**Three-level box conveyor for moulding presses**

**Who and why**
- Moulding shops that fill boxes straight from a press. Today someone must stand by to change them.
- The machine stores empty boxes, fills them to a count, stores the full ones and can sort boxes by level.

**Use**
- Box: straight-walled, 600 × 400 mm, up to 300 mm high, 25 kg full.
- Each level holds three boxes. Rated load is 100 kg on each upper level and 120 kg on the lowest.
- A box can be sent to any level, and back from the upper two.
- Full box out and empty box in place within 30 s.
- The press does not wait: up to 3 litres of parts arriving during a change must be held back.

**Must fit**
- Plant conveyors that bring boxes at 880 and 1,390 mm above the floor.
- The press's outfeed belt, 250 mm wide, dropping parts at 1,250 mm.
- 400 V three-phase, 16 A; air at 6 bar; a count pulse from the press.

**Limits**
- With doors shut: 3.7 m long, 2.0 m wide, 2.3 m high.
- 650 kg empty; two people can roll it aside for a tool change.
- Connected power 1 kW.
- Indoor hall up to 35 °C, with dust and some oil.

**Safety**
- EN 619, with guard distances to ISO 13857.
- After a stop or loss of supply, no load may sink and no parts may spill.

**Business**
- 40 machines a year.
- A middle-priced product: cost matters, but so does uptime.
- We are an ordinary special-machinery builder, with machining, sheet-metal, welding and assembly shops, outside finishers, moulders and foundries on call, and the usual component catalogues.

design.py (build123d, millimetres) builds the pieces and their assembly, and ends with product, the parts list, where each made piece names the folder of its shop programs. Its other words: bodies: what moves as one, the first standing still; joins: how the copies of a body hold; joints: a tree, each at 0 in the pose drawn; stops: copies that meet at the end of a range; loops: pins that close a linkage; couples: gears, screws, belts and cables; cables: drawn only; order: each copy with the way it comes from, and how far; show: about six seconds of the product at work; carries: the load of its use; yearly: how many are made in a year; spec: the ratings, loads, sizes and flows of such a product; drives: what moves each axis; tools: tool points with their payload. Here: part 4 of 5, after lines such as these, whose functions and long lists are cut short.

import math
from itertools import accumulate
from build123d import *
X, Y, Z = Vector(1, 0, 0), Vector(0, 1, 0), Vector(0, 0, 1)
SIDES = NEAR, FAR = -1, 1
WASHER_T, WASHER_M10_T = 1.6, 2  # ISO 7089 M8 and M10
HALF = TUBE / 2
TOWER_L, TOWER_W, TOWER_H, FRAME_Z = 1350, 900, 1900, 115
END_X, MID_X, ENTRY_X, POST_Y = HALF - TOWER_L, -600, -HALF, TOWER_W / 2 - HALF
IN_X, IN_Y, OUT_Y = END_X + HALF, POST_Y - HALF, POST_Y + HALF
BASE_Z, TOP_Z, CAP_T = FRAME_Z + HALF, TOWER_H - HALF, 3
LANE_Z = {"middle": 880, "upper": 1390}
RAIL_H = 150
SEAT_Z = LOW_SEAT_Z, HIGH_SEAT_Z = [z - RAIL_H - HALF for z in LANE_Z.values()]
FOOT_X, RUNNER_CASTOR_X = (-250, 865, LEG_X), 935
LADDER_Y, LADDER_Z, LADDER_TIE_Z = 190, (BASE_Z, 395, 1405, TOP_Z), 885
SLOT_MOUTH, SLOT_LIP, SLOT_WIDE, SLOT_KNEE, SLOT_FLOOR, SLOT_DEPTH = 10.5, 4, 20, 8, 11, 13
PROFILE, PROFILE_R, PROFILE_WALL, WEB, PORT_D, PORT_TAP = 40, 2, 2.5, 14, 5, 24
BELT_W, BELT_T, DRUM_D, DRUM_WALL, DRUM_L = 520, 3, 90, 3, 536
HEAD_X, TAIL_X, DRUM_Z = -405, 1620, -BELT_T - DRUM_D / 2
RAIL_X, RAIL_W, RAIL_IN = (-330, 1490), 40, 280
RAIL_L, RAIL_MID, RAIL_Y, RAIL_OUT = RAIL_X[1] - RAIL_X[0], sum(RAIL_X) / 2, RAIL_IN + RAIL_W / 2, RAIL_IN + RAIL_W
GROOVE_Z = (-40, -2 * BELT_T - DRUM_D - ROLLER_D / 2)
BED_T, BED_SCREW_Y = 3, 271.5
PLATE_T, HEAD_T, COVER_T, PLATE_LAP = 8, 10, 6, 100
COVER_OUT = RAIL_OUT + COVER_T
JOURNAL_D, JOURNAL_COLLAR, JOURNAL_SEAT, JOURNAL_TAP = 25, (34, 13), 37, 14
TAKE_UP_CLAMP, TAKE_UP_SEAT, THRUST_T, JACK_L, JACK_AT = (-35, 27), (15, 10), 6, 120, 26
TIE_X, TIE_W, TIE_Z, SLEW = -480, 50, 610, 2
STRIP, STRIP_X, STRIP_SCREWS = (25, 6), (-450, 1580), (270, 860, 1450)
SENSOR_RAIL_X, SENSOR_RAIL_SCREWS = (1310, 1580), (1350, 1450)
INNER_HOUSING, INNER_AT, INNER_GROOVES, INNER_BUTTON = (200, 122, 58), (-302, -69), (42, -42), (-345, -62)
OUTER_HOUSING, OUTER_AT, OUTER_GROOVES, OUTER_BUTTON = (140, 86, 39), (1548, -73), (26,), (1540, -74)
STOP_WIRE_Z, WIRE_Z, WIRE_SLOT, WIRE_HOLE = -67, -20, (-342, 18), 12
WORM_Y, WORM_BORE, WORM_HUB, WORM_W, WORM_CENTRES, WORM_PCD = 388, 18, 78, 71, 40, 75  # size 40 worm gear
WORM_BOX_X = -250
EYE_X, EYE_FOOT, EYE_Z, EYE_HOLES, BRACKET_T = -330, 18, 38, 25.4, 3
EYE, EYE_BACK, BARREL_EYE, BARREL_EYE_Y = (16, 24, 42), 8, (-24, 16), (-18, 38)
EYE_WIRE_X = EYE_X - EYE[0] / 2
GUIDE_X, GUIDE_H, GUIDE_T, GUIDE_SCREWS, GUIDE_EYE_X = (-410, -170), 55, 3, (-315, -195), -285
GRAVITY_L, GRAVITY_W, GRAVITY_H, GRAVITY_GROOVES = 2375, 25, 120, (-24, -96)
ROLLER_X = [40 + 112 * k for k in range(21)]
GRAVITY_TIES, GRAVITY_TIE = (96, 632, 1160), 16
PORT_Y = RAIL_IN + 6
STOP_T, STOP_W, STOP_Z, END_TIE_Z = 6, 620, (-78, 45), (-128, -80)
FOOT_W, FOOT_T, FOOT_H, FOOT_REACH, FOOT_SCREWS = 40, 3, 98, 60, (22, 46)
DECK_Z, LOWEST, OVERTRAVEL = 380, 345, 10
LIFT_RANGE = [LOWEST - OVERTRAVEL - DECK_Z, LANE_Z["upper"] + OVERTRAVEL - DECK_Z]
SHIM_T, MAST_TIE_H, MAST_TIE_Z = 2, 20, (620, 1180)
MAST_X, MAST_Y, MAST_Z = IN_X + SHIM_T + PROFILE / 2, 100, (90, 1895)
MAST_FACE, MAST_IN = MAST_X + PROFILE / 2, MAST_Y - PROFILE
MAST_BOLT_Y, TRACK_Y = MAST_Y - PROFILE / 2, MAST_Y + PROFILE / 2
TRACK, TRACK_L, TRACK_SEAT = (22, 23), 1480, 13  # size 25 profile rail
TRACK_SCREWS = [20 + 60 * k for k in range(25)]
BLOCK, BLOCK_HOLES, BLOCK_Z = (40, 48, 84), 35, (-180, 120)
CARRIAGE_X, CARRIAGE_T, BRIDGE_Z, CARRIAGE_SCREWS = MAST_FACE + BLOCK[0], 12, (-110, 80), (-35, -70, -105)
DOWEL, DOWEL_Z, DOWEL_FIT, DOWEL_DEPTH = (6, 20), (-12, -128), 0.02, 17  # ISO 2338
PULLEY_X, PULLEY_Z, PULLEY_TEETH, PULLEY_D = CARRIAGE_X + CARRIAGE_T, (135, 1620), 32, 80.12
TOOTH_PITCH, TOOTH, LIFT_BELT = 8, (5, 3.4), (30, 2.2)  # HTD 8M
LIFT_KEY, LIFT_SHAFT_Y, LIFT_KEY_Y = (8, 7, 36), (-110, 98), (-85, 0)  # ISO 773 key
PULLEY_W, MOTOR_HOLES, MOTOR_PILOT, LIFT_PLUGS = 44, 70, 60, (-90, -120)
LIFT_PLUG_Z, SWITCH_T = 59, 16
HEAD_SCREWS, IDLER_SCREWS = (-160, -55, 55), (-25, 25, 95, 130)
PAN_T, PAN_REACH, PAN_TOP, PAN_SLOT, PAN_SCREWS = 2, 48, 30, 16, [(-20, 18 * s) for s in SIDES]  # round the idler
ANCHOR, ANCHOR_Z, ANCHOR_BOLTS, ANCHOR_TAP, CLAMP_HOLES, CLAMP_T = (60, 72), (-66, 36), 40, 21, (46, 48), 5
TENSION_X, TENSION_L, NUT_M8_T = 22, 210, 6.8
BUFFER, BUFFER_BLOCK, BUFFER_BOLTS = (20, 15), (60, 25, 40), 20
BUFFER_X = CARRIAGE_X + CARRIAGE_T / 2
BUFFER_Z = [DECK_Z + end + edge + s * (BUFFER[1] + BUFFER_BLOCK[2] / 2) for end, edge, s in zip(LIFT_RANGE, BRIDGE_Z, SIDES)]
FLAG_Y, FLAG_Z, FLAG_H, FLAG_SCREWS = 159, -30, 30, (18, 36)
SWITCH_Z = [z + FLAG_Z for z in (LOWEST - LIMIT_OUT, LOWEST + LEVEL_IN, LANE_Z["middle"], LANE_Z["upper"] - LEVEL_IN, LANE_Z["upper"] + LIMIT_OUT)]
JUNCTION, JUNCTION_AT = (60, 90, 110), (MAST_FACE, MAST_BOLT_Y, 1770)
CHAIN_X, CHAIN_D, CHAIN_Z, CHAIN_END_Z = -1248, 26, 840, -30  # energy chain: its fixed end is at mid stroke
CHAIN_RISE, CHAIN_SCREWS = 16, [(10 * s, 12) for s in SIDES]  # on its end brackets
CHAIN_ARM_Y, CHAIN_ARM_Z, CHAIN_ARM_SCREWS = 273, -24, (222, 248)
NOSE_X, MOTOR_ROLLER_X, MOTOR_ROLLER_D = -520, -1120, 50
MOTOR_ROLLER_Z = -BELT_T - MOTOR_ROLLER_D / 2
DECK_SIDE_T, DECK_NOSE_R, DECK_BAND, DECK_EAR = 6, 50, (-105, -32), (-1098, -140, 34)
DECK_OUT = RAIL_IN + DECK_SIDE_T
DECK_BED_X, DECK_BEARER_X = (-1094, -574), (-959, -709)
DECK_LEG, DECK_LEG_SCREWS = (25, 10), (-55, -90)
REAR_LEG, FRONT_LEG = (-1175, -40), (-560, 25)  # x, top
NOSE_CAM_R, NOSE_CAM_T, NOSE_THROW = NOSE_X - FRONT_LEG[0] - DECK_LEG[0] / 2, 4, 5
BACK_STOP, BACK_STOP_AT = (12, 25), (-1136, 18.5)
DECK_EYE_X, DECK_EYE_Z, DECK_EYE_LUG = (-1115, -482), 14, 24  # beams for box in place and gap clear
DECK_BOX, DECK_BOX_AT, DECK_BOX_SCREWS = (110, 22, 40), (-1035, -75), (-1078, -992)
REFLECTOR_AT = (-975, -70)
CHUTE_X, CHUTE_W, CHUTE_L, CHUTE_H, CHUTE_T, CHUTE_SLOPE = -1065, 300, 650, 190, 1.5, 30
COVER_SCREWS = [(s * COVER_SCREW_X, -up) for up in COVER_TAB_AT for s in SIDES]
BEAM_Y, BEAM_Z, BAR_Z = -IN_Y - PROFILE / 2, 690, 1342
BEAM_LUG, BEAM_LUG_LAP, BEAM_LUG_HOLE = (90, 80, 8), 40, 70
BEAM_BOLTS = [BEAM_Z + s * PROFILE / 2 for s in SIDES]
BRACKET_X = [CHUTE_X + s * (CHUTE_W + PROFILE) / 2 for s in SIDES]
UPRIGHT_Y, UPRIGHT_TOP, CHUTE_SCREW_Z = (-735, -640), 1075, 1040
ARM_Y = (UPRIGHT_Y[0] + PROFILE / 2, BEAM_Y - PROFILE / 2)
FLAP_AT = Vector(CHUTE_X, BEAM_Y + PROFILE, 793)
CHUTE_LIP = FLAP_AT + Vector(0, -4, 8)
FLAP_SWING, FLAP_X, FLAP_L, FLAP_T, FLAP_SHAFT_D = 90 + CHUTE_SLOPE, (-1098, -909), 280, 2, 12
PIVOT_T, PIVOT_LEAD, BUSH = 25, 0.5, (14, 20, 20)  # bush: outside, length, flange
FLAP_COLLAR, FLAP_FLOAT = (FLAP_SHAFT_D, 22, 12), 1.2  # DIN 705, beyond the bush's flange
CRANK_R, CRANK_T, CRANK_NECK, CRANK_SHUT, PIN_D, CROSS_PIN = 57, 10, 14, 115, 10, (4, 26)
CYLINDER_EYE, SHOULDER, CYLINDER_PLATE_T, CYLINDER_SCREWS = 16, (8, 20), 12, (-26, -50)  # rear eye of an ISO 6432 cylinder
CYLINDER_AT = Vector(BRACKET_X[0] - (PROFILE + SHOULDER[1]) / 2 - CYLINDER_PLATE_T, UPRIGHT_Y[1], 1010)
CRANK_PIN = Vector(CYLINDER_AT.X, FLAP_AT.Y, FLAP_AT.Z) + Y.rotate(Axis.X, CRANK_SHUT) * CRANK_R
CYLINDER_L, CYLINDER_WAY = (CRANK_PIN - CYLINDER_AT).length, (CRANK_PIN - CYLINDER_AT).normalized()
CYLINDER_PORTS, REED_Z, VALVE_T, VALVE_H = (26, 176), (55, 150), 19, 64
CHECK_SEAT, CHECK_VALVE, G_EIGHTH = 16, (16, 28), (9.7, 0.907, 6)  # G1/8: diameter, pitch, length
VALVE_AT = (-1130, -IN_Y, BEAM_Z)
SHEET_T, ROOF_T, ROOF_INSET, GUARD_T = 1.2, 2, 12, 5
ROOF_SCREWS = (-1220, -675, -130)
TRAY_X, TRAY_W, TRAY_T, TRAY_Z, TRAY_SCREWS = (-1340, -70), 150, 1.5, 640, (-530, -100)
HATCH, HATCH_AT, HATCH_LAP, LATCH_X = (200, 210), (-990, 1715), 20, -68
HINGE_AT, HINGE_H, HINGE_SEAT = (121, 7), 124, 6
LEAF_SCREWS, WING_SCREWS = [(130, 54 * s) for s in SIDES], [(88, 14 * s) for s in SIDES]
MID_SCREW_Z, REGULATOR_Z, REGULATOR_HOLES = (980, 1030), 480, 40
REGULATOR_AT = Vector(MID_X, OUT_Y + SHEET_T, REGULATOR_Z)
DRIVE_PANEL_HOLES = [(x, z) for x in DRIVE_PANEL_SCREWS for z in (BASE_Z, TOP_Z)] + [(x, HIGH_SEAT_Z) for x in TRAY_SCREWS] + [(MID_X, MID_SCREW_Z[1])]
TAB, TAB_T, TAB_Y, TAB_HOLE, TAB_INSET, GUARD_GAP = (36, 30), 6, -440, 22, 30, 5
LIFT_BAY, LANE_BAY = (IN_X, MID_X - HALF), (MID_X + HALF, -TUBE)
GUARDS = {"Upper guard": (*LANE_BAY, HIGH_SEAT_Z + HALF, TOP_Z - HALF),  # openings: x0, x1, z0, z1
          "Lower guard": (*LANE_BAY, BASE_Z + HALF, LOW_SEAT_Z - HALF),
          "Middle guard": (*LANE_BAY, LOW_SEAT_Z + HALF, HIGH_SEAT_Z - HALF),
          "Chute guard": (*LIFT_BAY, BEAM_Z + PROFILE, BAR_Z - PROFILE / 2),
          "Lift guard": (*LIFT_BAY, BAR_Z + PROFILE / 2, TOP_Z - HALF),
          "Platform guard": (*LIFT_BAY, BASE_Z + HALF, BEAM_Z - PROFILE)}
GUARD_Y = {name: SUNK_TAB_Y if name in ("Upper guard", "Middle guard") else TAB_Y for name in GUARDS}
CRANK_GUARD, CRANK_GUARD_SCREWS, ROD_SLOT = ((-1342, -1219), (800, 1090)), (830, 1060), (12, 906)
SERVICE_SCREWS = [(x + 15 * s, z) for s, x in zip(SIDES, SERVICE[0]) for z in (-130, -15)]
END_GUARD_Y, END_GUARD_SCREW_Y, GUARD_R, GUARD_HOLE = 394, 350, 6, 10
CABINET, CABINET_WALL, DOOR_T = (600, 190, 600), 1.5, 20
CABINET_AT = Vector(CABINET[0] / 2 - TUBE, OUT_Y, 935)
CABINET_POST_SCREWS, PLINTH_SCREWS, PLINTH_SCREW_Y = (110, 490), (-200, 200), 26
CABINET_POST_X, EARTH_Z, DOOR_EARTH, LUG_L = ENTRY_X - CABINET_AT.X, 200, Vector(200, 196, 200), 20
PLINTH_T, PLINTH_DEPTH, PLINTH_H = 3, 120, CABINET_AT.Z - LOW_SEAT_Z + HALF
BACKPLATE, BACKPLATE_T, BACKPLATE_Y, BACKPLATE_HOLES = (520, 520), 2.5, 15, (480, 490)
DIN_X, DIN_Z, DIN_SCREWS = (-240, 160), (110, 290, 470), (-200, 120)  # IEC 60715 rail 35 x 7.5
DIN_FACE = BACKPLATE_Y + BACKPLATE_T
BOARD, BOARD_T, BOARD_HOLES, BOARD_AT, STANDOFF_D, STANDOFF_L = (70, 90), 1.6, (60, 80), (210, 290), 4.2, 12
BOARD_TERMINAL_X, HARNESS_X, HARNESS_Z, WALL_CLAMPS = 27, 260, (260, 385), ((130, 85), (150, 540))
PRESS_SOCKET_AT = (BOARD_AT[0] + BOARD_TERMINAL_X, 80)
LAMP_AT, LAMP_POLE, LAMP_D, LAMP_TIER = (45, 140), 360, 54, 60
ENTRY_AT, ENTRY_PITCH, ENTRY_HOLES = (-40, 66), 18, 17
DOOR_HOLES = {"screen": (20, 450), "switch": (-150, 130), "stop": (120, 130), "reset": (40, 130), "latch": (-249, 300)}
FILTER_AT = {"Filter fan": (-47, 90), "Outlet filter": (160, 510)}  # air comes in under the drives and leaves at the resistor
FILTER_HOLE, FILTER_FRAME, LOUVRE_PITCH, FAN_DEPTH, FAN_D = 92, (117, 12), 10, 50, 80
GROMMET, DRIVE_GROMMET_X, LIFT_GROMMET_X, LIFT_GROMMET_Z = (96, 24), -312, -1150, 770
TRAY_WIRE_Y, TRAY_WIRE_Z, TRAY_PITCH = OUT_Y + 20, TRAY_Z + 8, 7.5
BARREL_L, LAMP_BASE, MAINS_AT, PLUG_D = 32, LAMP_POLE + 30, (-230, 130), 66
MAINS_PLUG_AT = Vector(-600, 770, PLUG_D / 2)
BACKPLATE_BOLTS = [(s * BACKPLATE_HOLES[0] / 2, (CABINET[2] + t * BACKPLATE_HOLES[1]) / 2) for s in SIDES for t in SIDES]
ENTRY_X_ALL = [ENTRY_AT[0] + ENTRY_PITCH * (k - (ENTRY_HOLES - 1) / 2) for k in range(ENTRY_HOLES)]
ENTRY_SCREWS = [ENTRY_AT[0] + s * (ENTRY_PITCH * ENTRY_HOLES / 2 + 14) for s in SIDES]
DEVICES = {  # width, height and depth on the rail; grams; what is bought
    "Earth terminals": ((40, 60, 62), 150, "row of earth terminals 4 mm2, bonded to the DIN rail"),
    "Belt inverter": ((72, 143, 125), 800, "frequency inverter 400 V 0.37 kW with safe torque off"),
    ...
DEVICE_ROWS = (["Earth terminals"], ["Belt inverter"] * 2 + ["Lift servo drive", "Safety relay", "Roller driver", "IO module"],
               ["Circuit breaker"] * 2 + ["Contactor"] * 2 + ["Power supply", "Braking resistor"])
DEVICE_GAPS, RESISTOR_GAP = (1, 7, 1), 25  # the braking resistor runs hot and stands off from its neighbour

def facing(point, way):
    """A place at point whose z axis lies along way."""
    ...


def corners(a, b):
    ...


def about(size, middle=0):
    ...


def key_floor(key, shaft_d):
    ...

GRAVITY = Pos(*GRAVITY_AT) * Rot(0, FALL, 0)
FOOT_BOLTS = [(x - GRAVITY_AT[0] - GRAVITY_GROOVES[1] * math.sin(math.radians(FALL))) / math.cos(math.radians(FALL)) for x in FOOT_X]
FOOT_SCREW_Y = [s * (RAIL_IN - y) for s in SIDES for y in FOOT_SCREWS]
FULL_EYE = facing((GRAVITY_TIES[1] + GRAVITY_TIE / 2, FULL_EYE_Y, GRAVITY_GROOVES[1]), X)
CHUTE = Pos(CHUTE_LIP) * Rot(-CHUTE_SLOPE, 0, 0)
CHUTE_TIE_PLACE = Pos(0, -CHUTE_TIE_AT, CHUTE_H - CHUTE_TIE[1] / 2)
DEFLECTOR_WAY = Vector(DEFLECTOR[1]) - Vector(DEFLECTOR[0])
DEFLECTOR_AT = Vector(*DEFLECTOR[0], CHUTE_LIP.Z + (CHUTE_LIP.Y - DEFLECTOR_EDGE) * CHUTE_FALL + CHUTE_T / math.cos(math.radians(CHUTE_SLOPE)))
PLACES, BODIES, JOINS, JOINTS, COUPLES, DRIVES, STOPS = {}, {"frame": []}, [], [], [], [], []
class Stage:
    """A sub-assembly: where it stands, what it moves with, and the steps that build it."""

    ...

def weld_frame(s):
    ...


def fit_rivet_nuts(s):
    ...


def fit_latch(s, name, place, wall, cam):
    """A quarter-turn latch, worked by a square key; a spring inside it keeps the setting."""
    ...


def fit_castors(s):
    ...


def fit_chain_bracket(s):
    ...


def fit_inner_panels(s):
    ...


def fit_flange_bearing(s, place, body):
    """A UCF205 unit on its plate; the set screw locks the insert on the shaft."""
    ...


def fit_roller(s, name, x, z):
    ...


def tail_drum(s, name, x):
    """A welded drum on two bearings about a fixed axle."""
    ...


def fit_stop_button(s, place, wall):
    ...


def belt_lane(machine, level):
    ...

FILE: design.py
def roller_lane(machine):
    s, seat = Stage("roller lane", GRAVITY), RAIL_IN + GRAVITY_W - SLOT_DEPTH

    def rail(piece, side):
        s.put(piece, Pos(0, side * RAIL_IN, 0), Y * side)
        # The feet's screws come through the rail from inside, so their nuts bear on the groove's floor, which keeps them from turning
        s.screw("Square nut M6", [(x, side * seat, GRAVITY_GROOVES[1]) for x in FOOT_BOLTS], Y * side)

    rail("Far roller rail", FAR)
    s.put_all("Roller tie", [Pos(x, 0, GRAVITY_GROOVES[1]) for x in GRAVITY_TIES], -Y)
    s.screw("Cap screw M6x25", [(x, seat, GRAVITY_GROOVES[1]) for x in GRAVITY_TIES], Y)
    for k, x in enumerate(ROLLER_X, 1):
        fit_roller(s, f"roller {k}", x, GRAVITY_GROOVES[0])
    rail("Near roller rail", NEAR)
    s.screw("Cap screw M6x25", [(x, -seat, GRAVITY_GROOVES[1]) for x in GRAVITY_TIES], -Y)
    for piece, t, z in zip(("End stop", "End tie"), (STOP_T, THRUST_T), GRAVITY_GROOVES):
        s.put(piece, Pos(GRAVITY_L, 0, 0), X)
        s.screw("Button screw M6x20", [(GRAVITY_L + t, side * PORT_Y, z) for side in SIDES], X)
    eye = s.within(FULL_EYE)
    eye.put("Barrel photocell", Pos())
    eye.screw("Button screw M6x16", [(0, 0, 4)], Z)
    level = Stage(s.name, steps=s.steps)
    for side in SIDES:  # the feet are set to the fall on a level bench
        level.put_all("Lane foot", [Pos(x, side * RAIL_IN, BASE_Z + HALF) * Rot(0, 0, 90 + 90 * side) for x in FOOT_X], -Z, 100)
        s.screw("Flange screw M6x25", [(x, side * (RAIL_IN - FOOT_T), GRAVITY_GROOVES[1]) for x in FOOT_BOLTS], Y * -side)
        s.by_way_of(Y * -side * 90, -Z * 120)
    machine.mount(s)
    machine.by_way_of(Z * 120, X * 1800)
    # The key reaches two pairs of feet between the rollers; the outer pair only bears on its rail
    machine.screw("Button screw M6x16", [(x, y, BASE_Z + HALF + FOOT_T) for x in FOOT_X[:2] for y in FOOT_SCREW_Y], Z)


def lift_mast(lift, side):
    s, y = lift.aside("near mast" if side == NEAR else "far mast"), side * TRACK_Y
    s.put("Mast", Pos(MAST_X, side * MAST_Y, MAST_Z[0]) * Rot(0, 0, 90 - 90 * side))
    s.slot_nuts([(IN_X + SHIM_T, side * MAST_BOLT_Y, z) for z in LADDER_Z], -X, Z, MAST_Z[1])
    if side == FAR:
        s.slot_nuts([(MAST_X, MAST_Y + PROFILE, z) for z in SWITCH_Z], Y, Z, MAST_Z[1])
    s.put("Nut bar", Pos(MAST_FACE - SLOT_LIP, y, MAST_Z[0]), -Z, TRACK_L + 20)
    s.put("Guide rail", Pos(MAST_FACE, y, MAST_Z[0]), X)
    s.screw("Cap screw M6x25", [(MAST_FACE + TRACK_SEAT, y, MAST_Z[0] + z) for z in TRACK_SCREWS], X)
    s.put_all("Guide block", [Pos(MAST_FACE, y, DECK_Z + z) for z in BLOCK_Z], -Z, 500, "lift")
    for z, end, turn in zip(BUFFER_Z, LIFT_RANGE, (0, 180)):
        stop = s.within(Pos(MAST_FACE, side * MAST_BOLT_Y, z) * Rot(turn, 0, 0))
        stop.put("Buffer block", Pos(), X)
        stop.screw("Cap screw M6x40", [(SLOT_DEPTH - PROFILE, 0, v) for v in about(BUFFER_BOLTS)], -X)
        STOPS.append({"joint": "lift", "at": end, "between": ["Carriage plate-1", stop.put("Buffer", Pos(BUFFER_X - MAST_FACE, 0, BUFFER_BLOCK[2] / 2))]})
    plates = ("Idler plate", PLATE_T), ("Motor plate", PLATE_T) if side == NEAR else ("Bearing plate", HEAD_T)
    for (piece, t), z, screws in zip(plates, PULLEY_Z, (IDLER_SCREWS, HEAD_SCREWS)):
        s.put(piece, Pos(PULLEY_X, side * (MAST_IN - t / 2), z), Y * -side)
        s.screw("Cap screw M6x75", [(MAST_X, side * (MAST_Y + PROFILE - SLOT_DEPTH), z + v) for v in screws], Y * side)
    if side == NEAR:
        head = s.within(Pos(PULLEY_X, -MAST_IN, PULLEY_Z[1]))
        motor = head.step([head.book("Lift motor", Pos()), head.book("Lift motor output", facing((0, 0, 0), Y), "lift pulley")], -Y, 100)
        head.screw("Cap screw M8x20", [(u, PLATE_T, v) for u, v in corners(MOTOR_HOLES, MOTOR_HOLES)], Y)
        # The brake sits on the motor's shaft, ahead of the gear, and so holds 3070 N at the belt
        DRIVES.append({"joint": "lift", "by": motor, "rated": 1400, "peak": 2200, "speed": 240, "brake": True})  # 2.5 Nm, 25:1, 81.5 mm pulley
    else:
        s.put_all("Level switch", [Pos(MAST_X, MAST_Y + PROFILE, z) for z in SWITCH_Z], Y)
        s.screw("Cap screw M6x20", [(MAST_X, MAST_Y + PROFILE + 9, z) for z in SWITCH_Z], Y)
        box = s.within(Pos(*JUNCTION_AT))
        box.slot_nuts([(0, 0, z) for z in about(JUNCTION[2] + 24)], X, Z, 250)
        box.put("Junction box", Pos(), X)
        box.screw("Button screw M6x16", [(5, 0, z) for z in about(JUNCTION[2] + 24)], X)
    return s


def lift_unit(machine):
    s = Stage("lift")
    s.joint("lift", (MAST_FACE + 12, TRACK_Y, DECK_Z), Z, "slide", range=LIFT_RANGE)
    for name, z in zip(("lift idler", "lift pulley"), PULLEY_Z):
        s.joint(name, (PULLEY_X, 0, z), Y)
    s.mount(lift_mast(s, NEAR))
    s.put_all("Mast tie", [Pos(MAST_X, 0, z) for z in MAST_TIE_Z], Y)
    s.screw("Cap screw M6x80", [(MAST_X, SLOT_DEPTH - MAST_Y - PROFILE, z) for z in MAST_TIE_Z], -Y)
    loop, head, foot = s.aside("belt and pulleys"), facing((PULLEY_X, 0, PULLEY_Z[1]), Y), facing((PULLEY_X, 0, PULLEY_Z[0]), Y)
    shaft = loop.within(head, "lift pulley")
    shaft.put("Lift shaft", Pos())
    shaft.put("Lift key", Pos(key_floor(LIFT_KEY, JOURNAL_D), 0, LIFT_KEY_Y[1]), X)
    pulley = shaft.put("Drive pulley", Pos(), -Z, 150)
    shaft.put("Shaft collar", Pos(0, 0, -PULLEY_W / 2 - 16), -Z, 100)
    shaft.screw("Set screw M8x10", [(JOURNAL_D / 2 + 10, 0, -PULLEY_W / 2 - 8)], X)
    shaft.put("Lift key", Pos(key_floor(LIFT_KEY, JOURNAL_D), 0, LIFT_KEY_Y[0]), X)
    belt = loop.put("Lift belt", Pos(PULLEY_X, 0, 0), -Y, 150)
    idler = loop.step([loop.book("Idler spindle", foot), loop.book("Idler pulley", foot, "lift idler")], -Y, 100)[1]
    s.mount(loop, Y, 80)
    s.mount(lift_mast(s, FAR), Y, 80)
    s.screw("Cap screw M6x80", [(MAST_X, MAST_Y + PROFILE - SLOT_DEPTH, z) for z in MAST_TIE_Z], Y)
    fit_flange_bearing(s, facing((PULLEY_X, MAST_IN, PULLEY_Z[1]), Y), "lift pulley")
    for side in SIDES:
        s.screw("Cap screw M8x20", [(PULLEY_X, side * MAST_IN, PULLEY_Z[0])], Y * side)
    pan = s.within(Pos(PULLEY_X, 0, PULLEY_Z[0]))
    pan.put("Idler guard", Pos(), -Z, 80)
    for side in SIDES:
        pan.screw("Button screw M6x10", [(u, side * (MAST_IN + PAN_T), v) for u, v in PAN_SCREWS], Y * side)
    # It is the pulley that drives the carriage; the anchor is no wheel but holds the belt's end
    COUPLES.append({"follows": "lift pulley", "drive": "lift", "ratio": -360 / (PULLEY_TEETH * TOOTH_PITCH), "between": [pulley, "Belt anchor-2"], "belt": belt})
    COUPLES.append({"follows": "lift idler", "drive": "lift pulley", "between": [idler, pulley], "belt": belt})

    carriage = s.aside("carriage", Pos(0, 0, DECK_Z), "lift")
    carriage.put("Carriage plate", Pos(CARRIAGE_X, 0, 0))
    carriage.put_all("Belt anchor", [Pos(PULLEY_X, 0, z) for z in ANCHOR_Z], X)
    for piece, x in (("Washer M8", CARRIAGE_X), ("Cap screw M8x30", CARRIAGE_X - WASHER_T)):
        carriage.screw(piece, [(x, y, z) for y in about(ANCHOR_BOLTS) for z in ANCHOR_Z], -X)
    carriage.put("Tension rod", Pos(PULLEY_X + TENSION_X, 0, (sum(ANCHOR_Z) + TENSION_L) / 2), Z, TENSION_L + 20)
    for side, z in zip(SIDES, ANCHOR_Z):
        for k in range(2):  # nut and lock nut; the belt is drawn to 1000 N a strand
            carriage.put("Nut M8", facing((PULLEY_X + TENSION_X, 0, z + side * (ANCHOR[1] / 2 + k * NUT_M8_T)), Z * side), Z * side)
    carriage.put("Switch flag", Pos(CARRIAGE_X, FLAG_Y, FLAG_Z), -X)
    carriage.put("Chain arm", Pos(CARRIAGE_X, 0, 0), -X)
    screws = [(FLAG_Y + y, FLAG_Z) for y in FLAG_SCREWS] + [(y, CHAIN_ARM_Z) for y in CHAIN_ARM_SCREWS]
    carriage.screw("Button screw M5x12", [(CARRIAGE_X - BRACKET_T, y, z) for y, z in screws], -X)
    carriage.rivet_nuts("Chain arm")
    fit_chain_bracket(carriage.within(Pos(CHAIN_X, CHAIN_ARM_Y, CHAIN_END_Z)))
    s.mount(carriage)
    s.by_way_of(Z * 250, Y * 450)  # through the belt's loop
    carriage = s.within(Pos(0, 0, DECK_Z), "lift")
    carriage.screw("Cap screw M6x18", [(PULLEY_X, side * TRACK_Y + u, z + v) for side in SIDES for z in BLOCK_Z for u, v in corners(BLOCK_HOLES, BLOCK_HOLES)], X)
    back = PULLEY_X + PULLEY_D / 2 + LIFT_BELT[1]
    carriage.put_all("Belt clamp", [Pos(back, 0, z) for z in ANCHOR_Z], X)
    carriage.screw("Cap screw M6x25", [(back + CLAMP_T, u, z + v) for z in ANCHOR_Z for u, v in corners(*CLAMP_HOLES)], X)
    machine.mount(s)
    machine.by_way_of(X * 120, Z * TOWER_H)
    # Each shim is peeled to its gap, so that the welded ladder does not bend the masts. The near guide rail is the datum:
    # the far one, and then the flange bearing, are tightened last, with the carriage run along them.
    seats = [(IN_X, side * MAST_BOLT_Y, z) for side in SIDES for z in LADDER_Z]
    machine.put_all("Mast shim", [Pos(seat) for seat in seats], Z)
    machine.screw_in_tube("Flange screw M6x16", seats, -X)


def platform(machine):
    s = Stage("platform", Pos(0, 0, DECK_Z), "lift")
    s.put("Far platform side", Pos(CARRIAGE_X, DECK_OUT - DECK_SIDE_T / 2, 0))
    s.put_all("Bed bearer", [Pos(x, 0, 0) for x in DECK_BEARER_X], -Y)
    s.screw("Button screw M6x20", [(x, DECK_OUT, GROOVE_Z[0]) for x in DECK_BEARER_X], Y)
    s.put_all("Platform bed", [Pos(sum(DECK_BED_X) / 2, 0, -BELT_T) * Rot(0, 0, turn) for turn in (0, 180)], Z)
    axle = (MOTOR_ROLLER_X, 0, MOTOR_ROLLER_Z)
    motor = s.step([s.book("Motor roller core", facing(axle, Y)), s.book("Motor roller", facing(axle, Y), s.joint("platform belt", axle, Y))], -Y)
    DRIVES.append({"joint": "platform belt", "by": motor, "rated": 3, "peak": 9, "speed": 250})
    nose, shell = tail_drum(s, "platform nose", NOSE_X)
    s.mount(nose, -Y)
    belt = s.lace("Platform belt")
    COUPLES.append({"follows": "platform nose", "drive": "platform belt", "between": [shell, motor[1]], "belt": belt})
    near = s.put("Near platform side", Pos(CARRIAGE_X, DECK_SIDE_T / 2 - DECK_OUT, 0), -Y)
    s.screw("Button screw M6x20", [(x, -DECK_OUT, GROOVE_Z[0]) for x in DECK_BEARER_X], -Y)
    s.screw("Button screw M5x12", [(x, side * BED_SCREW_Y, -BELT_T) for x in DECK_BEARER_X for side in SIDES], Z)
    s.put("Reflector", Pos(REFLECTOR_AT[0], -DECK_OUT, REFLECTOR_AT[1]), -Y, glue=[near])
    s.put("Back stop", Pos(BACK_STOP_AT[0], 0, BACK_STOP_AT[1]))
    s.put("Deck box", Pos(DECK_BOX_AT[0], DECK_OUT, DECK_BOX_AT[1]), Y)
    s.screw("Button screw M5x12", [(x, DECK_OUT + 6, DECK_BOX_AT[1]) for x in DECK_BOX_SCREWS], Y)
    for side in SIDES:
        out, y = Y * side, side * DECK_OUT
        s.screw("Thin nut M12", [(MOTOR_ROLLER_X, y, MOTOR_ROLLER_Z)], out)
        for piece, (x, _) in (("Rear deck leg", REAR_LEG), ("Front deck leg", FRONT_LEG)):
            s.put(piece, Pos(x, y + side * DECK_LEG[1] / 2, 0), out)
            s.screw("Button screw M5x16", [(x, y + side * DECK_LEG[1], z) for z in DECK_LEG_SCREWS], out)
        s.put("Nose cam", Pos(NOSE_X, y + side * NOSE_CAM_T / 2, DRUM_Z), out)
        s.screw("Button screw M8x20", [(NOSE_X, y + side * NOSE_CAM_T, DRUM_Z)], out)
        s.screw("Button screw M6x20", [(BACK_STOP_AT[0], y, BACK_STOP_AT[1])], out)
        s.screw("Box sensor", [(x, y, DECK_EYE_Z) for x in DECK_EYE_X], out)
    machine.mount(s)
    machine.by_way_of(Z * 1050, X * 90, Z * 900)  # past the lift motor
    for side in SIDES:
        for z in DOWEL_Z:
            machine.put("Dowel", facing((BUFFER_X, side * DECK_OUT, DECK_Z + z), Y * -side), Y * side, 30, "lift", press=["Carriage plate-1"])
        machine.screw("Button screw M6x20", [(BUFFER_X, side * DECK_OUT, DECK_Z + z) for z in CARRIAGE_SCREWS], Y * side, "lift")


def chute_unit(machine):
    s, seat = Stage("chute"), PROFILE / 2 - SLOT_DEPTH
    s.put("Chute beam", Pos(IN_X, BEAM_Y, BEAM_Z))
    valve = s.within(Pos(*VALVE_AT))
    valve.slot_nuts([(0, 0, z) for z in about(PROFILE)], Y, -X, 220)
    valve.put("Air valve", Pos(), Y)
    valve.screw("Cap screw M6x30", [(0, VALVE_T, z) for z in about(PROFILE)], Y)
    lug_screws = [[(x + side * (BEAM_LUG_LAP - BEAM_LUG_HOLE), -IN_Y, z) for z in BEAM_BOLTS] for side, x in zip(SIDES, LIFT_BAY)]
    for side, points in zip(SIDES, lug_screws):
        s.slot_nuts(points, Y, X * side, 60)
    s.joint("flap", FLAP_AT, -X, range=[0, FLAP_SWING])
    flap = s.aside("flap", Pos(FLAP_AT), "flap")
    shaft = flap.put("Flap shaft", Rot(CRANK_SHUT, 0, 0))
    flap.put("Flap", Pos(), weld=[shaft])  # TIG stitches on both sides
    for side, x in zip(SIDES, BRACKET_X):
        pivot = flap.aside("left pivot" if side < 0 else "right pivot", Pos(x - CHUTE_X, 0, 0), "frame")
        pivot.put("Flap bush", facing(X * side * PIVOT_T / 2, X * side), X * side, press=[pivot.put("Pivot block", Pos())])
        flap.mount(pivot, X * side, 80)
        collar = flap.within(facing(X * (x - CHUTE_X + side * (PIVOT_T / 2 + FLAP_FLOAT)), X * side))
        collar.put("Flap collar", Pos())
        collar.screw("Set screw M6x5", [(FLAP_SHAFT_D / 2 + 5, 0, FLAP_COLLAR[2] / 2)], X)
    crank = flap.within(Pos(CYLINDER_AT.X - CHUTE_X, 0, 0) * Rot(CRANK_SHUT, 0, 0))
    crank.put("Spring pin", Pos(0, 0, -CROSS_PIN[1] / 2), press=[crank.put("Flap crank", Pos(), -X), shaft])  # 4.5 across when free
    s.mount(flap, Y)
    s.put_all("Bracket arm", [Pos(x, ARM_Y[0], BEAM_Z) for x in BRACKET_X], -Y)
    s.screw("Cap screw M6x100", [(x, FLAP_AT.Y + PROFILE / 2, z) for x in BRACKET_X for z in BEAM_BOLTS], Y)
    s.put_all("Rear upright", [Pos(x, UPRIGHT_Y[1], BEAM_Z + PROFILE) for x in BRACKET_X], Z)
    s.screw("Cap screw M6x80", [(x, UPRIGHT_Y[1], BEAM_BOLTS[0] - seat) for x in BRACKET_X], -Z)
    s.put_all("Front upright", [Pos(x, UPRIGHT_Y[0], BEAM_Z - PROFILE) for x in BRACKET_X], -Y)
    s.screw("Cap screw M6x40", [(x, UPRIGHT_Y[0] - seat, BEAM_BOLTS[1]) for x in BRACKET_X], -Y)
    s.put("Bracket tie", Pos(CHUTE_X - CHUTE_W / 2, UPRIGHT_Y[0], BEAM_BOLTS[0]), -Y)
    pivot = facing((BRACKET_X[0] - PROFILE / 2, CYLINDER_AT.Y, CYLINDER_AT.Z), -X)
    s.slot_nuts([(pivot * Pos(0, v, 0)).position for v in CYLINDER_SCREWS], -X, Z, 120)
    for side, x in zip(SIDES, BRACKET_X):
        s.screw("Cap screw M6x40", [(x + side * seat, UPRIGHT_Y[0], BEAM_BOLTS[0])], X * side)
        s.slot_nuts([(CHUTE_X + side * CHUTE_W / 2, y, CHUTE_SCREW_Z) for y in UPRIGHT_Y], X * -side, Z, 60)
    trough = s.aside("trough")
    trough.put("Deflector", Plane(DEFLECTOR_AT, x_dir=DEFLECTOR_WAY, z_dir=Z).location, Z, 250, weld=[trough.put("Chute", CHUTE)])
    trough.rivet_nuts("Chute")
    trough.put("Chute tie", CHUTE * CHUTE_TIE_PLACE)
    for side in SIDES:
        trough.within(CHUTE * CHUTE_TIE_PLACE).screw("Button screw M6x16", [(side * CHUTE_W / 2, 0, 0)], X * side)
    s.mount(trough)
    s.by_way_of((CHUTE * Pos(0, -70, 0)).position - CHUTE_LIP, Z * 400)  # down the slope, under the flap's cheeks
    for side in SIDES:
        s.screw("Button screw M6x12", [(CHUTE_X + side * (CHUTE_W / 2 - CHUTE_T), y, CHUTE_SCREW_Z) for y in UPRIGHT_Y], X * -side)
        s.by_way_of(X * -side * 70, Z * 300)
    s.joint("cylinder", CYLINDER_AT, X)
    s.joint("piston", CYLINDER_AT + CYLINDER_WAY * 180, CYLINDER_WAY, "slide", "cylinder")
    unit = s.aside("cylinder")
    eye = unit.within(pivot)
    eye.put("Cylinder plate", Pos())
    eye.put("Washer M8", Pos(0, 0, CYLINDER_PLATE_T))
    ram = unit.step([unit.book(piece, facing(CYLINDER_AT, CYLINDER_WAY), body) for piece, body in (("Air cylinder", "cylinder"), ("Piston rod", "piston"))], -X)
    unit.within(facing(CYLINDER_AT, CYLINDER_WAY), "cylinder").screw("Check valve", [(0, -CHECK_SEAT, CYLINDER_PORTS[1])], -Y)
    eye.put("Washer M8", Pos(0, 0, CYLINDER_PLATE_T + SHOULDER[1] - WASHER_T))
    eye.put("Shoulder screw", Pos(0, 0, CYLINDER_PLATE_T))
    s.mount(unit)
    s.by_way_of(CYLINDER_WAY * -40, -X * 60)  # the clevis slides over the crank
    s.within(pivot).screw("Button screw M6x20", [(0, v, CYLINDER_PLATE_T) for v in CYLINDER_SCREWS], Z)
    DRIVES.append({"joint": "flap", "by": ram, "rated": 7, "peak": 14, "speed": 150})  # 247 N of pull at 6 bar; the crank's arm is 28.5 to 57 mm
    STOPS.append({"joint": "flap", "at": FLAP_SWING, "between": ram})
    pin = s.put("Clevis pin", facing(CRANK_PIN - X * 10, -X), -X, body="piston")
    s.put("E-clip", facing(CRANK_PIN + X * 10.1, X), -Y, 20, "piston", snap=[pin])
    machine.mount(s, -Y, 150)
    machine.put("Guard bar", Pos(IN_X, -POST_Y, BAR_Z), -Y)
    machine.screw("Flange screw M6x20", [(x, y + BEAM_LUG[2], z) for points in lug_screws for x, y, z in points], Y)
    machine.by_way_of(Y * 35, -Z * 150, -Y * 200)
    machine.screw_in_tube("Flange screw M6x20", [(IN_X, BEAM_Y, z) for z in BEAM_BOLTS] + [(IN_X, -POST_Y, BAR_Z)], -X)
    machine.screw_in_tube("Flange screw M6x20", [(LIFT_BAY[1], -POST_Y, BAR_Z)], X)
    for side in SIDES:  # they hold the valve's lead and air line clear of the platform
        machine.put("Harness clamp", Pos(IN_X, side * RAIL_Y, BASE_Z) * Rot(0, 0, 90), X, glue=["Mast rail-1"])


DEVICE_AT = {}  # middle of each device's width and height on the backplate

def control_cabinet(machine):
    s, face = machine.within(Pos(CABINET_AT)), CABINET[1] + DOOR_T
    s.put("Plinth", Pos(), Y)
    s.rivet_nuts("Plinth")
    s.screw("Button screw M6x16", [(x, PLINTH_T, HALF - PLINTH_H) for x in PLINTH_SCREWS], Y)
    case = s.put("Cabinet", Pos(), Y, 150)
    s.screw("Button screw M6x16", [(CABINET_POST_X, CABINET_WALL, z) for z in CABINET_POST_SCREWS], Y)
    s.put("Earth lug", facing((CABINET_POST_X, CABINET_WALL, EARTH_Z), Y) * Rot(0, 0, 90), Y)
    s.screw("Button screw M6x16", [(CABINET_POST_X, CABINET_WALL + 1, EARTH_Z)], Y)
    s.screw("Button screw M6x16", [(x, PLINTH_SCREW_Y, CABINET_WALL) for x in PLINTH_SCREWS], Z)
    s.put("Cable entry", Pos(0, ENTRY_AT[1], 0), -Z)
    s.screw("Button screw M5x12", [(x, ENTRY_AT[1], CABINET_WALL) for x in ENTRY_SCREWS], Z)
    s.screw("Mains gland", [(*MAINS_AT, 0)], -Z)
    s.screw("Gland nut", [(*MAINS_AT, CABINET_WALL)], Z)
    s.put("Press socket", facing((*PRESS_SOCKET_AT, 0), -Z), -Z)
    s.put("Ring nut", Pos(*PRESS_SOCKET_AT, CABINET_WALL))
    lamp = s.within(Pos(*LAMP_AT, CABINET[2]))
    lamp.step([lamp.book("Lamp pole", Pos()), *[lamp.book(piece, Pos(0, 0, LAMP_BASE + k * LAMP_TIER)) for k, piece in enumerate(("Green lamp", "Red lamp", "Lamp cap"))]], Z)
    lamp.screw("Ring nut", [(0, 0, -CABINET_WALL)], -Z)
    panel = s.aside("backplate")
    plate = panel.put("Backplate", Pos(0, BACKPLATE_Y, 0))
    panel.rivet_nuts("Backplate")
    board = panel.within(facing((BOARD_AT[0], BACKPLATE_Y, BOARD_AT[1]), Y))
    for u, v in corners(*BOARD_HOLES):
        board.put("Standoff", Pos(u, v, 0), -Z, 20, press=[plate])
    board.put("Interface board", Pos(0, 0, STANDOFF_L))
    board.screw("Cap screw M3x8", [(u, v, STANDOFF_L + BOARD_T) for u, v in corners(*BOARD_HOLES)], Z)
    for z, row, gap in zip(DIN_Z, DEVICE_ROWS, DEVICE_GAPS):
        rail = panel.put("DIN rail", Pos(0, DIN_FACE, z), Y)
        panel.screw("Button screw M5x12", [(x, DIN_FACE + 1, z) for x in DIN_SCREWS], Y)
        for piece, x in zip(row, accumulate([DEVICES[name][0][0] + gap for name in row], initial=DIN_X[0] + gap)):
            if piece == "Braking resistor":
                x += RESISTOR_GAP - gap
            DEVICE_AT[panel.put(piece, Pos(x, DIN_FACE, z), Y, snap=[rail])] = (x + DEVICES[piece][0][0] / 2, z)
    s.mount(panel, Y, 250)
    s.screw("Button screw M6x12", [(u, DIN_FACE, v) for u, v in BACKPLATE_BOLTS], Y)
    for y, z in WALL_CLAMPS:
        s.put("Harness clamp", Pos(CABINET[0] / 2 - CABINET_WALL, y, z) * Rot(0, 0, -90), -X, glue=[case])
    door = s.aside("door", body=s.joint("door", (CABINET[0] / 2 + 5, CABINET[1], CABINET[2] / 2), -Z, range=[0, 120], after={"door latch": 90}))
    leaf = door.put("Cabinet door", Pos())
    for z in HARNESS_Z:
        door.put("Harness clamp", Pos(HARNESS_X, face - CABINET_WALL, z), -Y, glue=[leaf])
    at = {name: (x, face, z) for name, (x, z) in DOOR_HOLES.items()}
    for name, front, rear in (("screen", "Touch screen", "Controller"), ("switch", "Switch handle", "Main switch"), ("reset", "Reset button", "Ring nut")):
        door.put(front, facing(at[name], Y), Y)
        door.put(rear, facing(Vector(at[name]) - Y * CABINET_WALL, -Y), -Y)
    for piece, (x, z) in FILTER_AT.items():
        door.put(piece, facing((x, face, z), Y), Y, snap=[leaf])
    fit_stop_button(door, facing(at["stop"], Y), CABINET_WALL)
    fit_latch(door, "door latch", facing(at["latch"], Y), CABINET_WALL, "Door cam")
    door.put("Earth lug", facing(DOOR_EARTH, -Y), -Y)
    door.screw("Button screw M6x10", [DOOR_EARTH - Y], -Y)
    s.mount(door)
    s.by_way_of(X * 6.5, Y * 100)  # the door is hung open on its pins, swung shut and then latched
    machine.put("Mains plug", facing(MAINS_PLUG_AT, -X), Y)


def fit_covers(s):
    s.put("Shear guard", Pos(TIE_X, -RAIL_OUT, TIE_Z), -X)
    s.screw("Button screw M6x12", [(TIE_X, -COVER_OUT, z - RAIL_H / 2) for z in LANE_Z.values()], -Y)
    panel, face = s.aside("drive panel", Pos(0, OUT_Y, 0)), OUT_Y + SHEET_T
    panel.put("Drive panel", Pos())
    panel.rivet_nuts("Drive panel")
    for z in LANE_Z.values():
        cover = panel.within(Pos(0, SHEET_T, z))
        cover.put("Motor cover", Pos(), Y)
        cover.put("Grommet", Pos(DRIVE_GROMMET_X, 0, WIRE_Z), Y)
        cover.screw("Button screw M5x12", [(x, SHEET_T, v) for x, v in SERVICE_SCREWS], Y)
    s.mount(panel, Y)
    s.screw("Button screw M5x12", [(x, face, z) for x, z in DRIVE_PANEL_HOLES], Y)
    s.screw("Washer M5", [(END_X, OUT_Y, LOW_SEAT_Z)], Y)
    s.put("Cable tray", Pos(TRAY_X[0], face, TRAY_Z), Y)
    s.screw("Button screw M5x16", [(x, face + TRAY_T, LOW_SEAT_Z) for x in (END_X, *TRAY_SCREWS)], Y)
    s.put("Air regulator", Pos(REGULATOR_AT), Y)
    s.screw("Button screw M5x16", [(MID_X, face + 3, z) for z in about(REGULATOR_HOLES, REGULATOR_Z)], Y)
    s.put("Roof", Pos(-TOWER_L / 2, 0, TOWER_H))
    s.screw("Button screw M5x12", [(x, side * POST_Y, TOWER_H + ROOF_T) for x in ROOF_SCREWS for side in SIDES], Z)
    for piece, (x0, x1, z0, z1) in GUARDS.items():
        guard = s.within(facing(((x0 + x1) / 2, GUARD_Y[piece], (z0 + z1) / 2), -Y))
        guard.put(piece, Pos())
        if piece == "Chute guard":
            s.by_way_of(-Y * 12, X * 450, -Y * 60)  # sideways over the chute
        guard.screw("Washer screw M6x12", [(u, v, GUARD_T) for u, v in corners(x1 - x0 - 2 * TAB_HOLE, z1 - z0 - 2 * TAB_INSET)], Z)
    s.put("Crank guard", facing((END_X, -OUT_Y, CRANK_GUARD_SCREWS[0]), -Y), Z, 150)
    s.screw("Washer screw M6x16", [(END_X, -OUT_Y - GUARD_T, z) for z in CRANK_GUARD_SCREWS], -Y)
    chute = s.within(CHUTE * Pos(0, 0, CHUTE_H))
    chute.put("Chute cover", Pos(), -Y, 100)
    chute.screw("Washer screw M6x16", [(*p, GUARD_T) for p in COVER_SCREWS], Z)
    s.put("End guard", Plane((-TOWER_L, 0, (BASE_Z + TOP_Z) / 2), x_dir=Z, z_dir=-X).location, -X)
    s.screw("Washer screw M6x16", [(-TOWER_L - GUARD_T, side * END_GUARD_SCREW_Y, z) for side in SIDES for z in LADDER_Z], -X)


MACHINE = Stage("machine")
weld_frame(MACHINE)  # MIG fillet welds, in a jig
fit_rivet_nuts(MACHINE)
fit_castors(MACHINE)
fit_inner_panels(MACHINE)
lift_unit(MACHINE)
platform(MACHINE)
roller_lane(MACHINE)
belt_lane(MACHINE, "middle")
belt_lane(MACHINE, "upper")
chute_unit(MACHINE)
control_cabinet(MACHINE)
fit_covers(MACHINE)


# ---------------------------------------------------------------- cables and air lines

CABLES, ENTRIES = [], []
SHEATH, SENSOR_LEAD, AIR_TUBE, EARTH, BLACK_CHAIN = "#9c9ea0 plastic", "black rubber", "#c4ccd4 plastic", "#8ab020 plastic", "black plastic"
BEND = 3.4  # radius of the corners, in diameters


class Lead:
    """A cable laid from corner to corner, in the coordinates of a stage."""
    # Leads are tied to the frame every 300 mm and in each clamp; the ties are left off

    def __init__(self, stage, d, start, body=None, finish=SHEATH):
        self.stage, self.d, self.finish = stage, d, finish
        self.runs = [(body or stage.body, [Vector(start)])]

    def to(self, x=None, y=None, z=None):
        points = self.runs[-1][1]
        point = Vector(*[old if new is None else new for old, new in zip(points[-1], (x, y, z))])
        points += [point] * (point != points[-1])
        return self

    def hang(self, body, point):
        """Goes on in a free loop to a point on another body."""
        self.runs.append((body, [Vector(point)]))
        return self

    def end(self):
        through = []
        for body, points in self.runs:
            ways = [(b - a).normalized() for a, b in zip(points, points[1:])]
            marks = [(points[0], ways[0])]
            for corner, before, after in zip(points[1:], ways, ways[1:]):
                reach = BEND * self.d * max(0.5, math.tan(math.radians(before.get_angle(after)) / 2))
                marks += [(corner - before * reach, before), (corner + after * reach, after)]
            through += [[body, self.stage.point(p), self.stage.way(v)] for p, v in marks + [(points[-1], ways[-1])]]
        CABLES.append({"d": self.d, "finish": self.finish, "through": through})

    def home(self, device="IO module-1"):
        """Takes the next place in the tray and the next grommet of the cabinet, and runs unbroken to its driver or input."""
        k, n = len(ENTRIES), ENTRIES.count(device)
        ENTRIES.append(device)
        x, y, z = CABINET_AT + Vector(ENTRY_X_ALL[k], ENTRY_AT[1], 0)
        plug = CABINET_AT + terminal(device, -1, 48 + 9 * (n % 2), -10 * (n // 2))
        self.to(y=TRAY_WIRE_Y + TRAY_PITCH * k).to(z=TRAY_WIRE_Z).to(x=x).to(z=z - 200).to(y=y, z=z - 60)
        self.to(z=z + DIN_Z[0] - 40).to(x=plug.X, y=plug.Y, z=z + DIN_Z[0] + 65).to(z=plug.Z).end()


def terminal(device, side, y=20, x=0):
    """A point on the top (side 1) or the bottom (side -1) of a device in the cabinet."""
    u, z = DEVICE_AT[device]
    return Vector(u + x, DIN_FACE + y, z + side * DEVICES[device.rpartition("-")[0]][0][1] / 2)


def wire_lanes(s):
    inner, outer = (BARREL_L - COVER_OUT - size[2] for size in (INNER_HOUSING, OUTER_HOUSING))
    for k, z in enumerate(LANE_Z.values(), 1):
        Lead(s, 4, (EYE_WIRE_X, -RAIL_Y, z + STRIP[1] + EYE_Z - EYE[2] / 2), finish=SENSOR_LEAD).to(z=z + WIRE_Z).home()
        far = Lead(s, 4, (GUIDE_EYE_X - EYE[0] / 2, RAIL_Y + EYE_BACK, z + GUIDE_H + EYE_Z), finish=SENSOR_LEAD)
        far.to(y=COVER_OUT + 10).to(x=GUIDE_X[0]).to(z=z + 15).to(x=DRIVE_GROMMET_X).to(z=z + WIRE_Z).home()
        Lead(s, 5, (INNER_BUTTON[0], inner, z + INNER_BUTTON[1] + 5)).to(y=-RAIL_Y - 3).to(z=z + WIRE_Z).home("Safety relay-1")
        Lead(s, 5, (OUTER_BUTTON[0], outer, z + STOP_WIRE_Z)).to(y=-RAIL_Y).to(x=INNER_BUTTON[0]).to(y=inner).end()
        Lead(s, 8, (WORM_BOX_X, WORM_Y, z + WIRE_Z)).to(x=WORM_BOX_X - 32).home(f"Belt inverter-{k}")
    full = Lead(s, 4, (GRAVITY * FULL_EYE * Pos(BARREL_EYE[0], BARREL_EYE_Y[0], BARREL_EYE[1])).position)
    full.to(z=BASE_Z + 55).to(y=OUT_Y + 8).to(x=ENTRY_X).to(z=TRAY_Z - 30).home()
    Lead(s, 4, REGULATOR_AT + Vector(55, 32, 13)).to(z=TRAY_Z - 36).to(x=TRAY_X[1] + 14).home()


def wire_chute(s):
    valve, middle = Vector(VALVE_AT) + Vector(0, VALVE_T, -VALVE_H) / 2, LIFT_GROMMET_X - 32
    air = Lead(s, 6, valve - X * 25, finish=AIR_TUBE)
    signals = Lead(s, 5, valve - X * 10)
    for lead, x in ((air, 8), (signals, 0)):
        lead.to(z=BEAM_Z - 55 - x).to(x=IN_X + 5 + x).to(z=BASE_Z + 35).to(y=-RAIL_Y).to(z=MAST_Z[0] - 8).to(y=RAIL_Y)
        lead.to(z=BASE_Z + 35).to(y=IN_Y - 26).to(x=middle + x).to(z=LIFT_GROMMET_Z)
    signals.home()
    outlet = REGULATOR_AT + Vector(-25, 32, 0)
    air.to(y=POST_Y + 5).to(z=outlet.Z).to(y=outlet.Y).to(x=outlet.X).end()
    barrel = facing(CYLINDER_AT, CYLINDER_WAY)
    pilot = Lead(s.within(barrel), 4, (0, -26, CYLINDER_PORTS[0]), "cylinder", AIR_TUBE)  # the air that opens the flap releases the check valve
    pilot.to(y=-40).to(z=CYLINDER_PORTS[1] - CHECK_VALVE[0] / 2).end()
    ports = (-5.5, -21, CYLINDER_PORTS[0]), (-CHECK_VALVE[0] / 2, -CHECK_SEAT - 8, CYLINDER_PORTS[1])
    ends = [(6, point, AIR_TUBE) for point in ports] + [(3, (-3.5, 16.5, z), SHEATH) for z in REED_Z]
    for k, (d, point, finish) in enumerate(ends):
        start = (barrel * Pos(*point)).position
        lead = Lead(s, d, start, "cylinder", finish).to(x=start.X - 24).to(z=start.Z - 40)
        lead.hang("frame", (CYLINDER_AT.X + 14, start.Y + 12, BEAM_Z + PROFILE)).to(z=BEAM_Z - 55).to(x=valve.X + 18 + 15 * k).to(y=valve.Y).to(z=valve.Z).end()


def wire_lift(s):
    side, wall, above = JUNCTION_AT[1] + JUNCTION[1] / 2, IN_Y - 35, LIFT_GROMMET_Z + 200
    for k, (d, y) in enumerate(zip((8, 6), LIFT_PLUGS)):
        lead = Lead(s, d, (PULLEY_X, y - MAST_IN, PULLEY_Z[1] + LIFT_PLUG_Z)).to(z=PULLEY_Z[1] + 92 + 12 * k)
        lead.to(x=PULLEY_X + 18, y=-MAST_IN).to(y=wall).to(z=above)
        lead.to(x=LIFT_GROMMET_X + 22 + 12 * k, z=LIFT_GROMMET_Z).home("Lift servo drive-1")
    for d, x, device in ((8, 10, "IO module-1"), (6, 0, "Roller driver-1")):
        lead = Lead(s, d, (MAST_FACE + JUNCTION[0] / 2 + x, side, JUNCTION_AT[2] + 40))
        lead.to(y=wall).to(z=above).to(x=LIFT_GROMMET_X + x, z=LIFT_GROMMET_Z).home(device)
    for k, z in enumerate(SWITCH_Z):
        Lead(s, 3, (MAST_X - 15, MAST_Y + PROFILE + SWITCH_T, z)).to(y=LADDER_Y + 10 - 5 * k).to(z=JUNCTION_AT[2] - 10 * k).to(x=MAST_FACE + 12).to(y=side).end()
    hinge = Lead(s, 5, (HATCH_AT[0] + LEAF_SCREWS[0][0], IN_Y + HINGE_SEAT, HATCH_AT[1] - HINGE_H / 2))
    hinge.to(z=TRAY_Z + 140).home("Safety relay-1")


def wire_platform(machine):
    """The motor roller and the four sensor heads plug into the deck box; two leads go on through the energy chain."""
    s, (x, z), (length, deep, high) = machine.within(Pos(0, 0, DECK_Z), "lift"), DECK_BOX_AT, DECK_BOX
    head, clear, under, leg = DECK_OUT + 8, DECK_OUT + 17, DECK_BAND[0] - 12, FRONT_LEG[0] + 20
    Lead(s, 6, (MOTOR_ROLLER_X, RAIL_IN + 14, MOTOR_ROLLER_Z)).to(y=DECK_OUT + deep + 22).to(x=x).to(z=z).to(y=DECK_OUT + deep).end()
    rear, front = ([Lead(s, 4, (eye + way * 6, side * head, DECK_EYE_Z), finish=SENSOR_LEAD) for side in SIDES] for eye, way in zip(DECK_EYE_X, (1, -1)))
    rear[0].to(x=x - 45).to(z=under).to(y=head).to(z=z - high / 2).end()
    rear[1].to(x=x - 45).to(z=z + high / 2).end()
    front[0].to(x=leg).to(z=under).to(y=clear).to(x=x + 30).to(z=z - high / 2).end()
    front[1].to(x=leg).to(z=-10).to(y=clear, z=-40).to(z=z).to(x=x + length / 2).end()

    # The chain, of radius 48, is drawn as a plain hose round its leads
    moving, fixed, end = CHAIN_ARM_Y + CHAIN_RISE, IN_Y - SHEET_T - CHAIN_RISE, DECK_Z + CHAIN_END_Z
    chain = Lead(machine, CHAIN_D, (CHAIN_X, moving, end), "lift", BLACK_CHAIN)
    chain.to(z=end - 40).hang("frame", (CHAIN_X, fixed, CHAIN_Z - 40)).to(z=CHAIN_Z).end()
    for d, k in ((6, -1), (5, 1)):
        lead = Lead(machine, d, (x - length / 2, clear, DECK_Z + z + 5 * k), "lift")
        lead.to(x=CARRIAGE_X + 20 - 4 * k).to(z=end + 85 - 4 * k).to(x=CHAIN_X + 3 * k, y=moving).to(z=end - 40)
        lead.hang("frame", (CHAIN_X + 3 * k, fixed, CHAIN_Z - 40)).to(z=JUNCTION_AT[2] + 25 + 5 * k).to(y=JUNCTION_AT[1] + JUNCTION[1] / 2).end()


def wire_outer_sensor(s):
    lead = Lead(s, 4, (SENSOR_RAIL_SCREWS[0] + BARREL_EYE[0], RAIL_Y + BARREL_EYE_Y[1], LANE_Z["middle"] + STRIP[1] + BARREL_EYE[1]))
    lead.to(y=POST_Y).to(z=LOW_SEAT_Z + HALF + 3).to(x=CABINET[0] - HALF).home()


def wire_cabinet(machine):
    s = machine.within(Pos(CABINET_AT))
    drives = ["Belt inverter-1", "Belt inverter-2", "Lift servo drive-1"]
    bus = [*drives, "Safety relay-1", "Roller driver-1", "IO module-1"]
    over = [("Circuit breaker-1", "Circuit breaker-2"), ("Circuit breaker-1", "Contactor-1"), ("Contactor-1", "Contactor-2"), ("Circuit breaker-2", "Power supply-1")]
    between = [*[("Contactor-2", drive) for drive in drives], ("Contactor-1", "Safety relay-1"), ("Contactor-2", "Safety relay-1"),
               ("Braking resistor-1", "Lift servo drive-1"), ("Power supply-1", "Safety relay-1"), ("Power supply-1", "IO module-1")]
    for links, sides, z in ((over, (1, 1), DIN_Z[2] + 80), (between, (-1, 1), DIN_Z[1] + 94), (zip(bus, bus[1:]), (-1, -1), DIN_Z[1] - 95)):
        for k, link in enumerate(links):
            start, finish = (terminal(device, side, 12 + 5 * k, 9 * side) for device, side in zip(link, sides))
            Lead(s, 4, start).to(z=z).to(x=finish.X).to(z=finish.Z).end()
    io = terminal("IO module-1", 1, 40, 30)
    Lead(s, 5, (*LAMP_AT, CABINET[2] + LAMP_POLE)).to(z=CABINET[2] - 45).to(x=io.X).to(y=io.Y).to(z=io.Z).end()
    copper = BACKPLATE_Y + STANDOFF_L + BOARD_T
    Lead(s, 4, (io.X + 20, copper + 30, BOARD_AT[1])).to(x=BOARD_AT[0] - BOARD_TERMINAL_X).to(y=copper).end()
    Lead(s, 4, (*PRESS_SOCKET_AT, BARREL_L)).to(z=BOARD_AT[1]).to(y=copper).end()

    # Leads to the door cross at its hinge, where they twist rather than bend.
    inside, (x, z), screen = CABINET[1] + DOOR_T - CABINET_WALL, DOOR_HOLES["switch"], DOOR_HOLES["screen"]
    plug, stud = MAINS_PLUG_AT - CABINET_AT, terminal("Earth terminals-1", -1)
    mains, earth = Lead(s, 9, plug), Lead(s, 3, plug, finish=EARTH)  # the earth core lies in the mains cable as far as the gland
    for lead in (mains, earth):
        lead.to(x=plug.X + 150).to(y=MAINS_AT[1], z=TRAY_Z - 12 - CABINET_AT.Z).to(x=MAINS_AT[0]).to(z=45)
    earth.to(y=stud.Y).to(z=stud.Z).end()
    bond = Lead(s, 3, (DIN_X[0] + DEVICE_GAPS[0], stud.Y, DIN_Z[0] + 15), finish=EARTH)  # cabinet and frame
    bond.to(x=CABINET_POST_X).to(z=EARTH_Z - 45).to(y=CABINET_WALL + 3).to(z=EARTH_Z - LUG_L).end()
    strap = Lead(s, 3, stud + X * 12, finish=EARTH).to(z=28).to(y=MAINS_AT[1] - 10).to(x=HARNESS_X + 12).to(z=WALL_CLAMPS[0][1] + 10)
    strap.hang("door", (HARNESS_X + 12, DOOR_EARTH.Y - 3, HARNESS_Z[0] - 10))
    strap.to(z=HARNESS_Z[0] + 22).to(x=HARNESS_X - 25).to(z=DOOR_EARTH.Z).to(x=DOOR_EARTH.X + LUG_L).end()
    mains.to(x=HARNESS_X).to(z=WALL_CLAMPS[0][1] + 10).hang("door", (HARNESS_X, inside - 22, HARNESS_Z[0] - 10)).to(z=HARNESS_Z[0] + 40).to(x=x).to(z=z + 32).end()
    leads = [(Lead(s, 6, (x + 26, inside - 40, z + 22), "door").to(x=x + 60).to(z=z + 200), terminal("Circuit breaker-1", 1, 56, -12)),
             (Lead(s, 5, (screen[0], inside - 28, screen[1] - 48), "door").to(z=screen[1] - 95), terminal("IO module-1", 1, 20, 18))]
    for k, name in enumerate(("stop", "reset")):
        x, z = DOOR_HOLES[name]
        lead = Lead(s, 4, (x, inside + CABINET_WALL - BARREL_L, z), "door").to(y=inside - 48).to(z=z + 40).to(y=inside - 12).to(z=z + 210 + 8 * k)
        leads.append((lead, terminal("Safety relay-1", 1, 84 + 10 * k, -8)))
    for k, (lead, finish) in enumerate(leads):
        x, top = HARNESS_X + 10 - 7 * k, CABINET[2] - 28
        lead.to(x=x).to(z=HARNESS_Z[1] + 10).hang("frame", (x + 10, WALL_CLAMPS[1][0] + 6 * (k - 1.5), WALL_CLAMPS[1][1] - 10))
        lead.to(z=top).to(x=finish.X).to(z=min(top, finish.Z + 60)).to(y=finish.Y).to(z=finish.Z).end()
    x, z = FILTER_AT["Filter fan"]  # its plus and minus wire share the controller's 24 V terminals
    for k, colour in enumerate(("#c0281e plastic", "black plastic")):
        Lead(s, 2, (x + 20 + 5 * k, inside - 6, z + FILTER_HOLE / 2), "door", colour).to(z=screen[1] - 48).end()


wire_lanes(MACHINE)
wire_chute(MACHINE)
wire_lift(MACHINE)
wire_platform(MACHINE)
wire_outer_sensor(MACHINE)
wire_cabinet(MACHINE)


# ---------------------------------------------------------------- parts list

BLUE, GREY, PALE, ZINC, ALU, BLACK = "#0c4a8e paint", "#b2b4b6 paint", "#e6e7e8 paint", "zinc steel", "aluminium", "black plastic"
S235 = "mild steel S235"
FRAME_PIECES = ["Chute post", "Entry post", "Rear post", "Cabinet post", "Near mid post", "Far mid post", "Side rail", "Near top rail", "Panel rail",
                "Cabinet rail", "Short rail", "Tray rail", "Cross rail", "Mast rail", "Lane seat", "Roller seat", "Ladder stile", "Ladder foot",
                "Ladder tie", "Leg", "Leg top rail", "Leg mid rail", "Leg base rail", "Base tie", "Leg cap", "Castor pad", "Guard tab", "Beam lug"]
MADE = [
    (S235, BLUE, FRAME_PIECES + ["Head plate", "Head cover", "Tail plate", "Tail cover", "Shear guard", "End stop", "End tie", "Lane foot"]),
    (S235, ZINC, ["Thrust plate", "Torque arm", "Box guide", "Eye bracket", "Nut bar", "Motor plate", "Bearing plate", "Idler plate", "Belt clamp", "Switch flag",
                  "Idler guard", "Cylinder plate", "Drum tube", "Guide ring", "Drive hub", "Tail hub", "Chain arm"]),
    (S235, GREY, ["Plinth"]),
    ("structural steel S355", ZINC, ["Idle journal", "Drive journal"]),
    ("steel C45", "blackened steel", ["Lift shaft"]),
    ("hardened shaft steel", "steel", ["Tail axle"]),
    ("free-cutting steel 11SMnPb30", ZINC, ["Drum spacer", "Torque spacer"]),
    ("steel DC01", GREY, ["Lift panel", "Mid panel", "Drive panel", "Motor cover", "Hatch"]),
    ("aluminium 5052-H32", BLUE, ["Platform bed"]),
    ("aluminium 5052-H32", ALU, ["Slider bed", "Tail guard"]),
    ("galvanised steel DX51D", ZINC, ["Backplate", "Cable tray"]),
    ("stainless steel 304", "stainless steel", ["Chute", "Deflector", "Flap", "Flap shaft", "Flap crank"]),
    ("aluminium 6063-T6", BLUE, ["Lane rail", "Far roller rail", "Near roller rail"]),
    ("aluminium 6063-T6", ALU, ["Mast", "Chute beam", "Guard bar", "Bracket arm", "Front upright", "Rear upright", "Bracket tie", "Corner trim", "Edge strip", "Sensor rail",
                                "Conduit"]),
    ("aluminium 6061-T6", ALU, ["Bed bearer", "Roller tie", "Inner housing", "Outer housing", "Carriage plate", "Belt anchor", "Buffer block",
                                "Near platform side", "Far platform side", "Nose cam", "Rear deck leg", "Front deck leg", "Pivot block",
                                "Nip bar", "Mast tie", "Back stop", "Chute tie"]),
    ("aluminium 6061-T6", "#1c1d20 paint", ["Take-up cap"]),
    ("aluminium 5052-H32", PALE, ["Roof"]),
    ("PC", "clear", [*GUARDS, "End guard", "Crank guard", "Chute cover"]),
    ("FR4", "green plastic", ["Interface board"])]
SCREW_NORMS = {"Cap screw": "ISO4762", "Button screw": "ISO7380", "Sunk screw": "ISO10642", "Set screw": "ISO4026"}
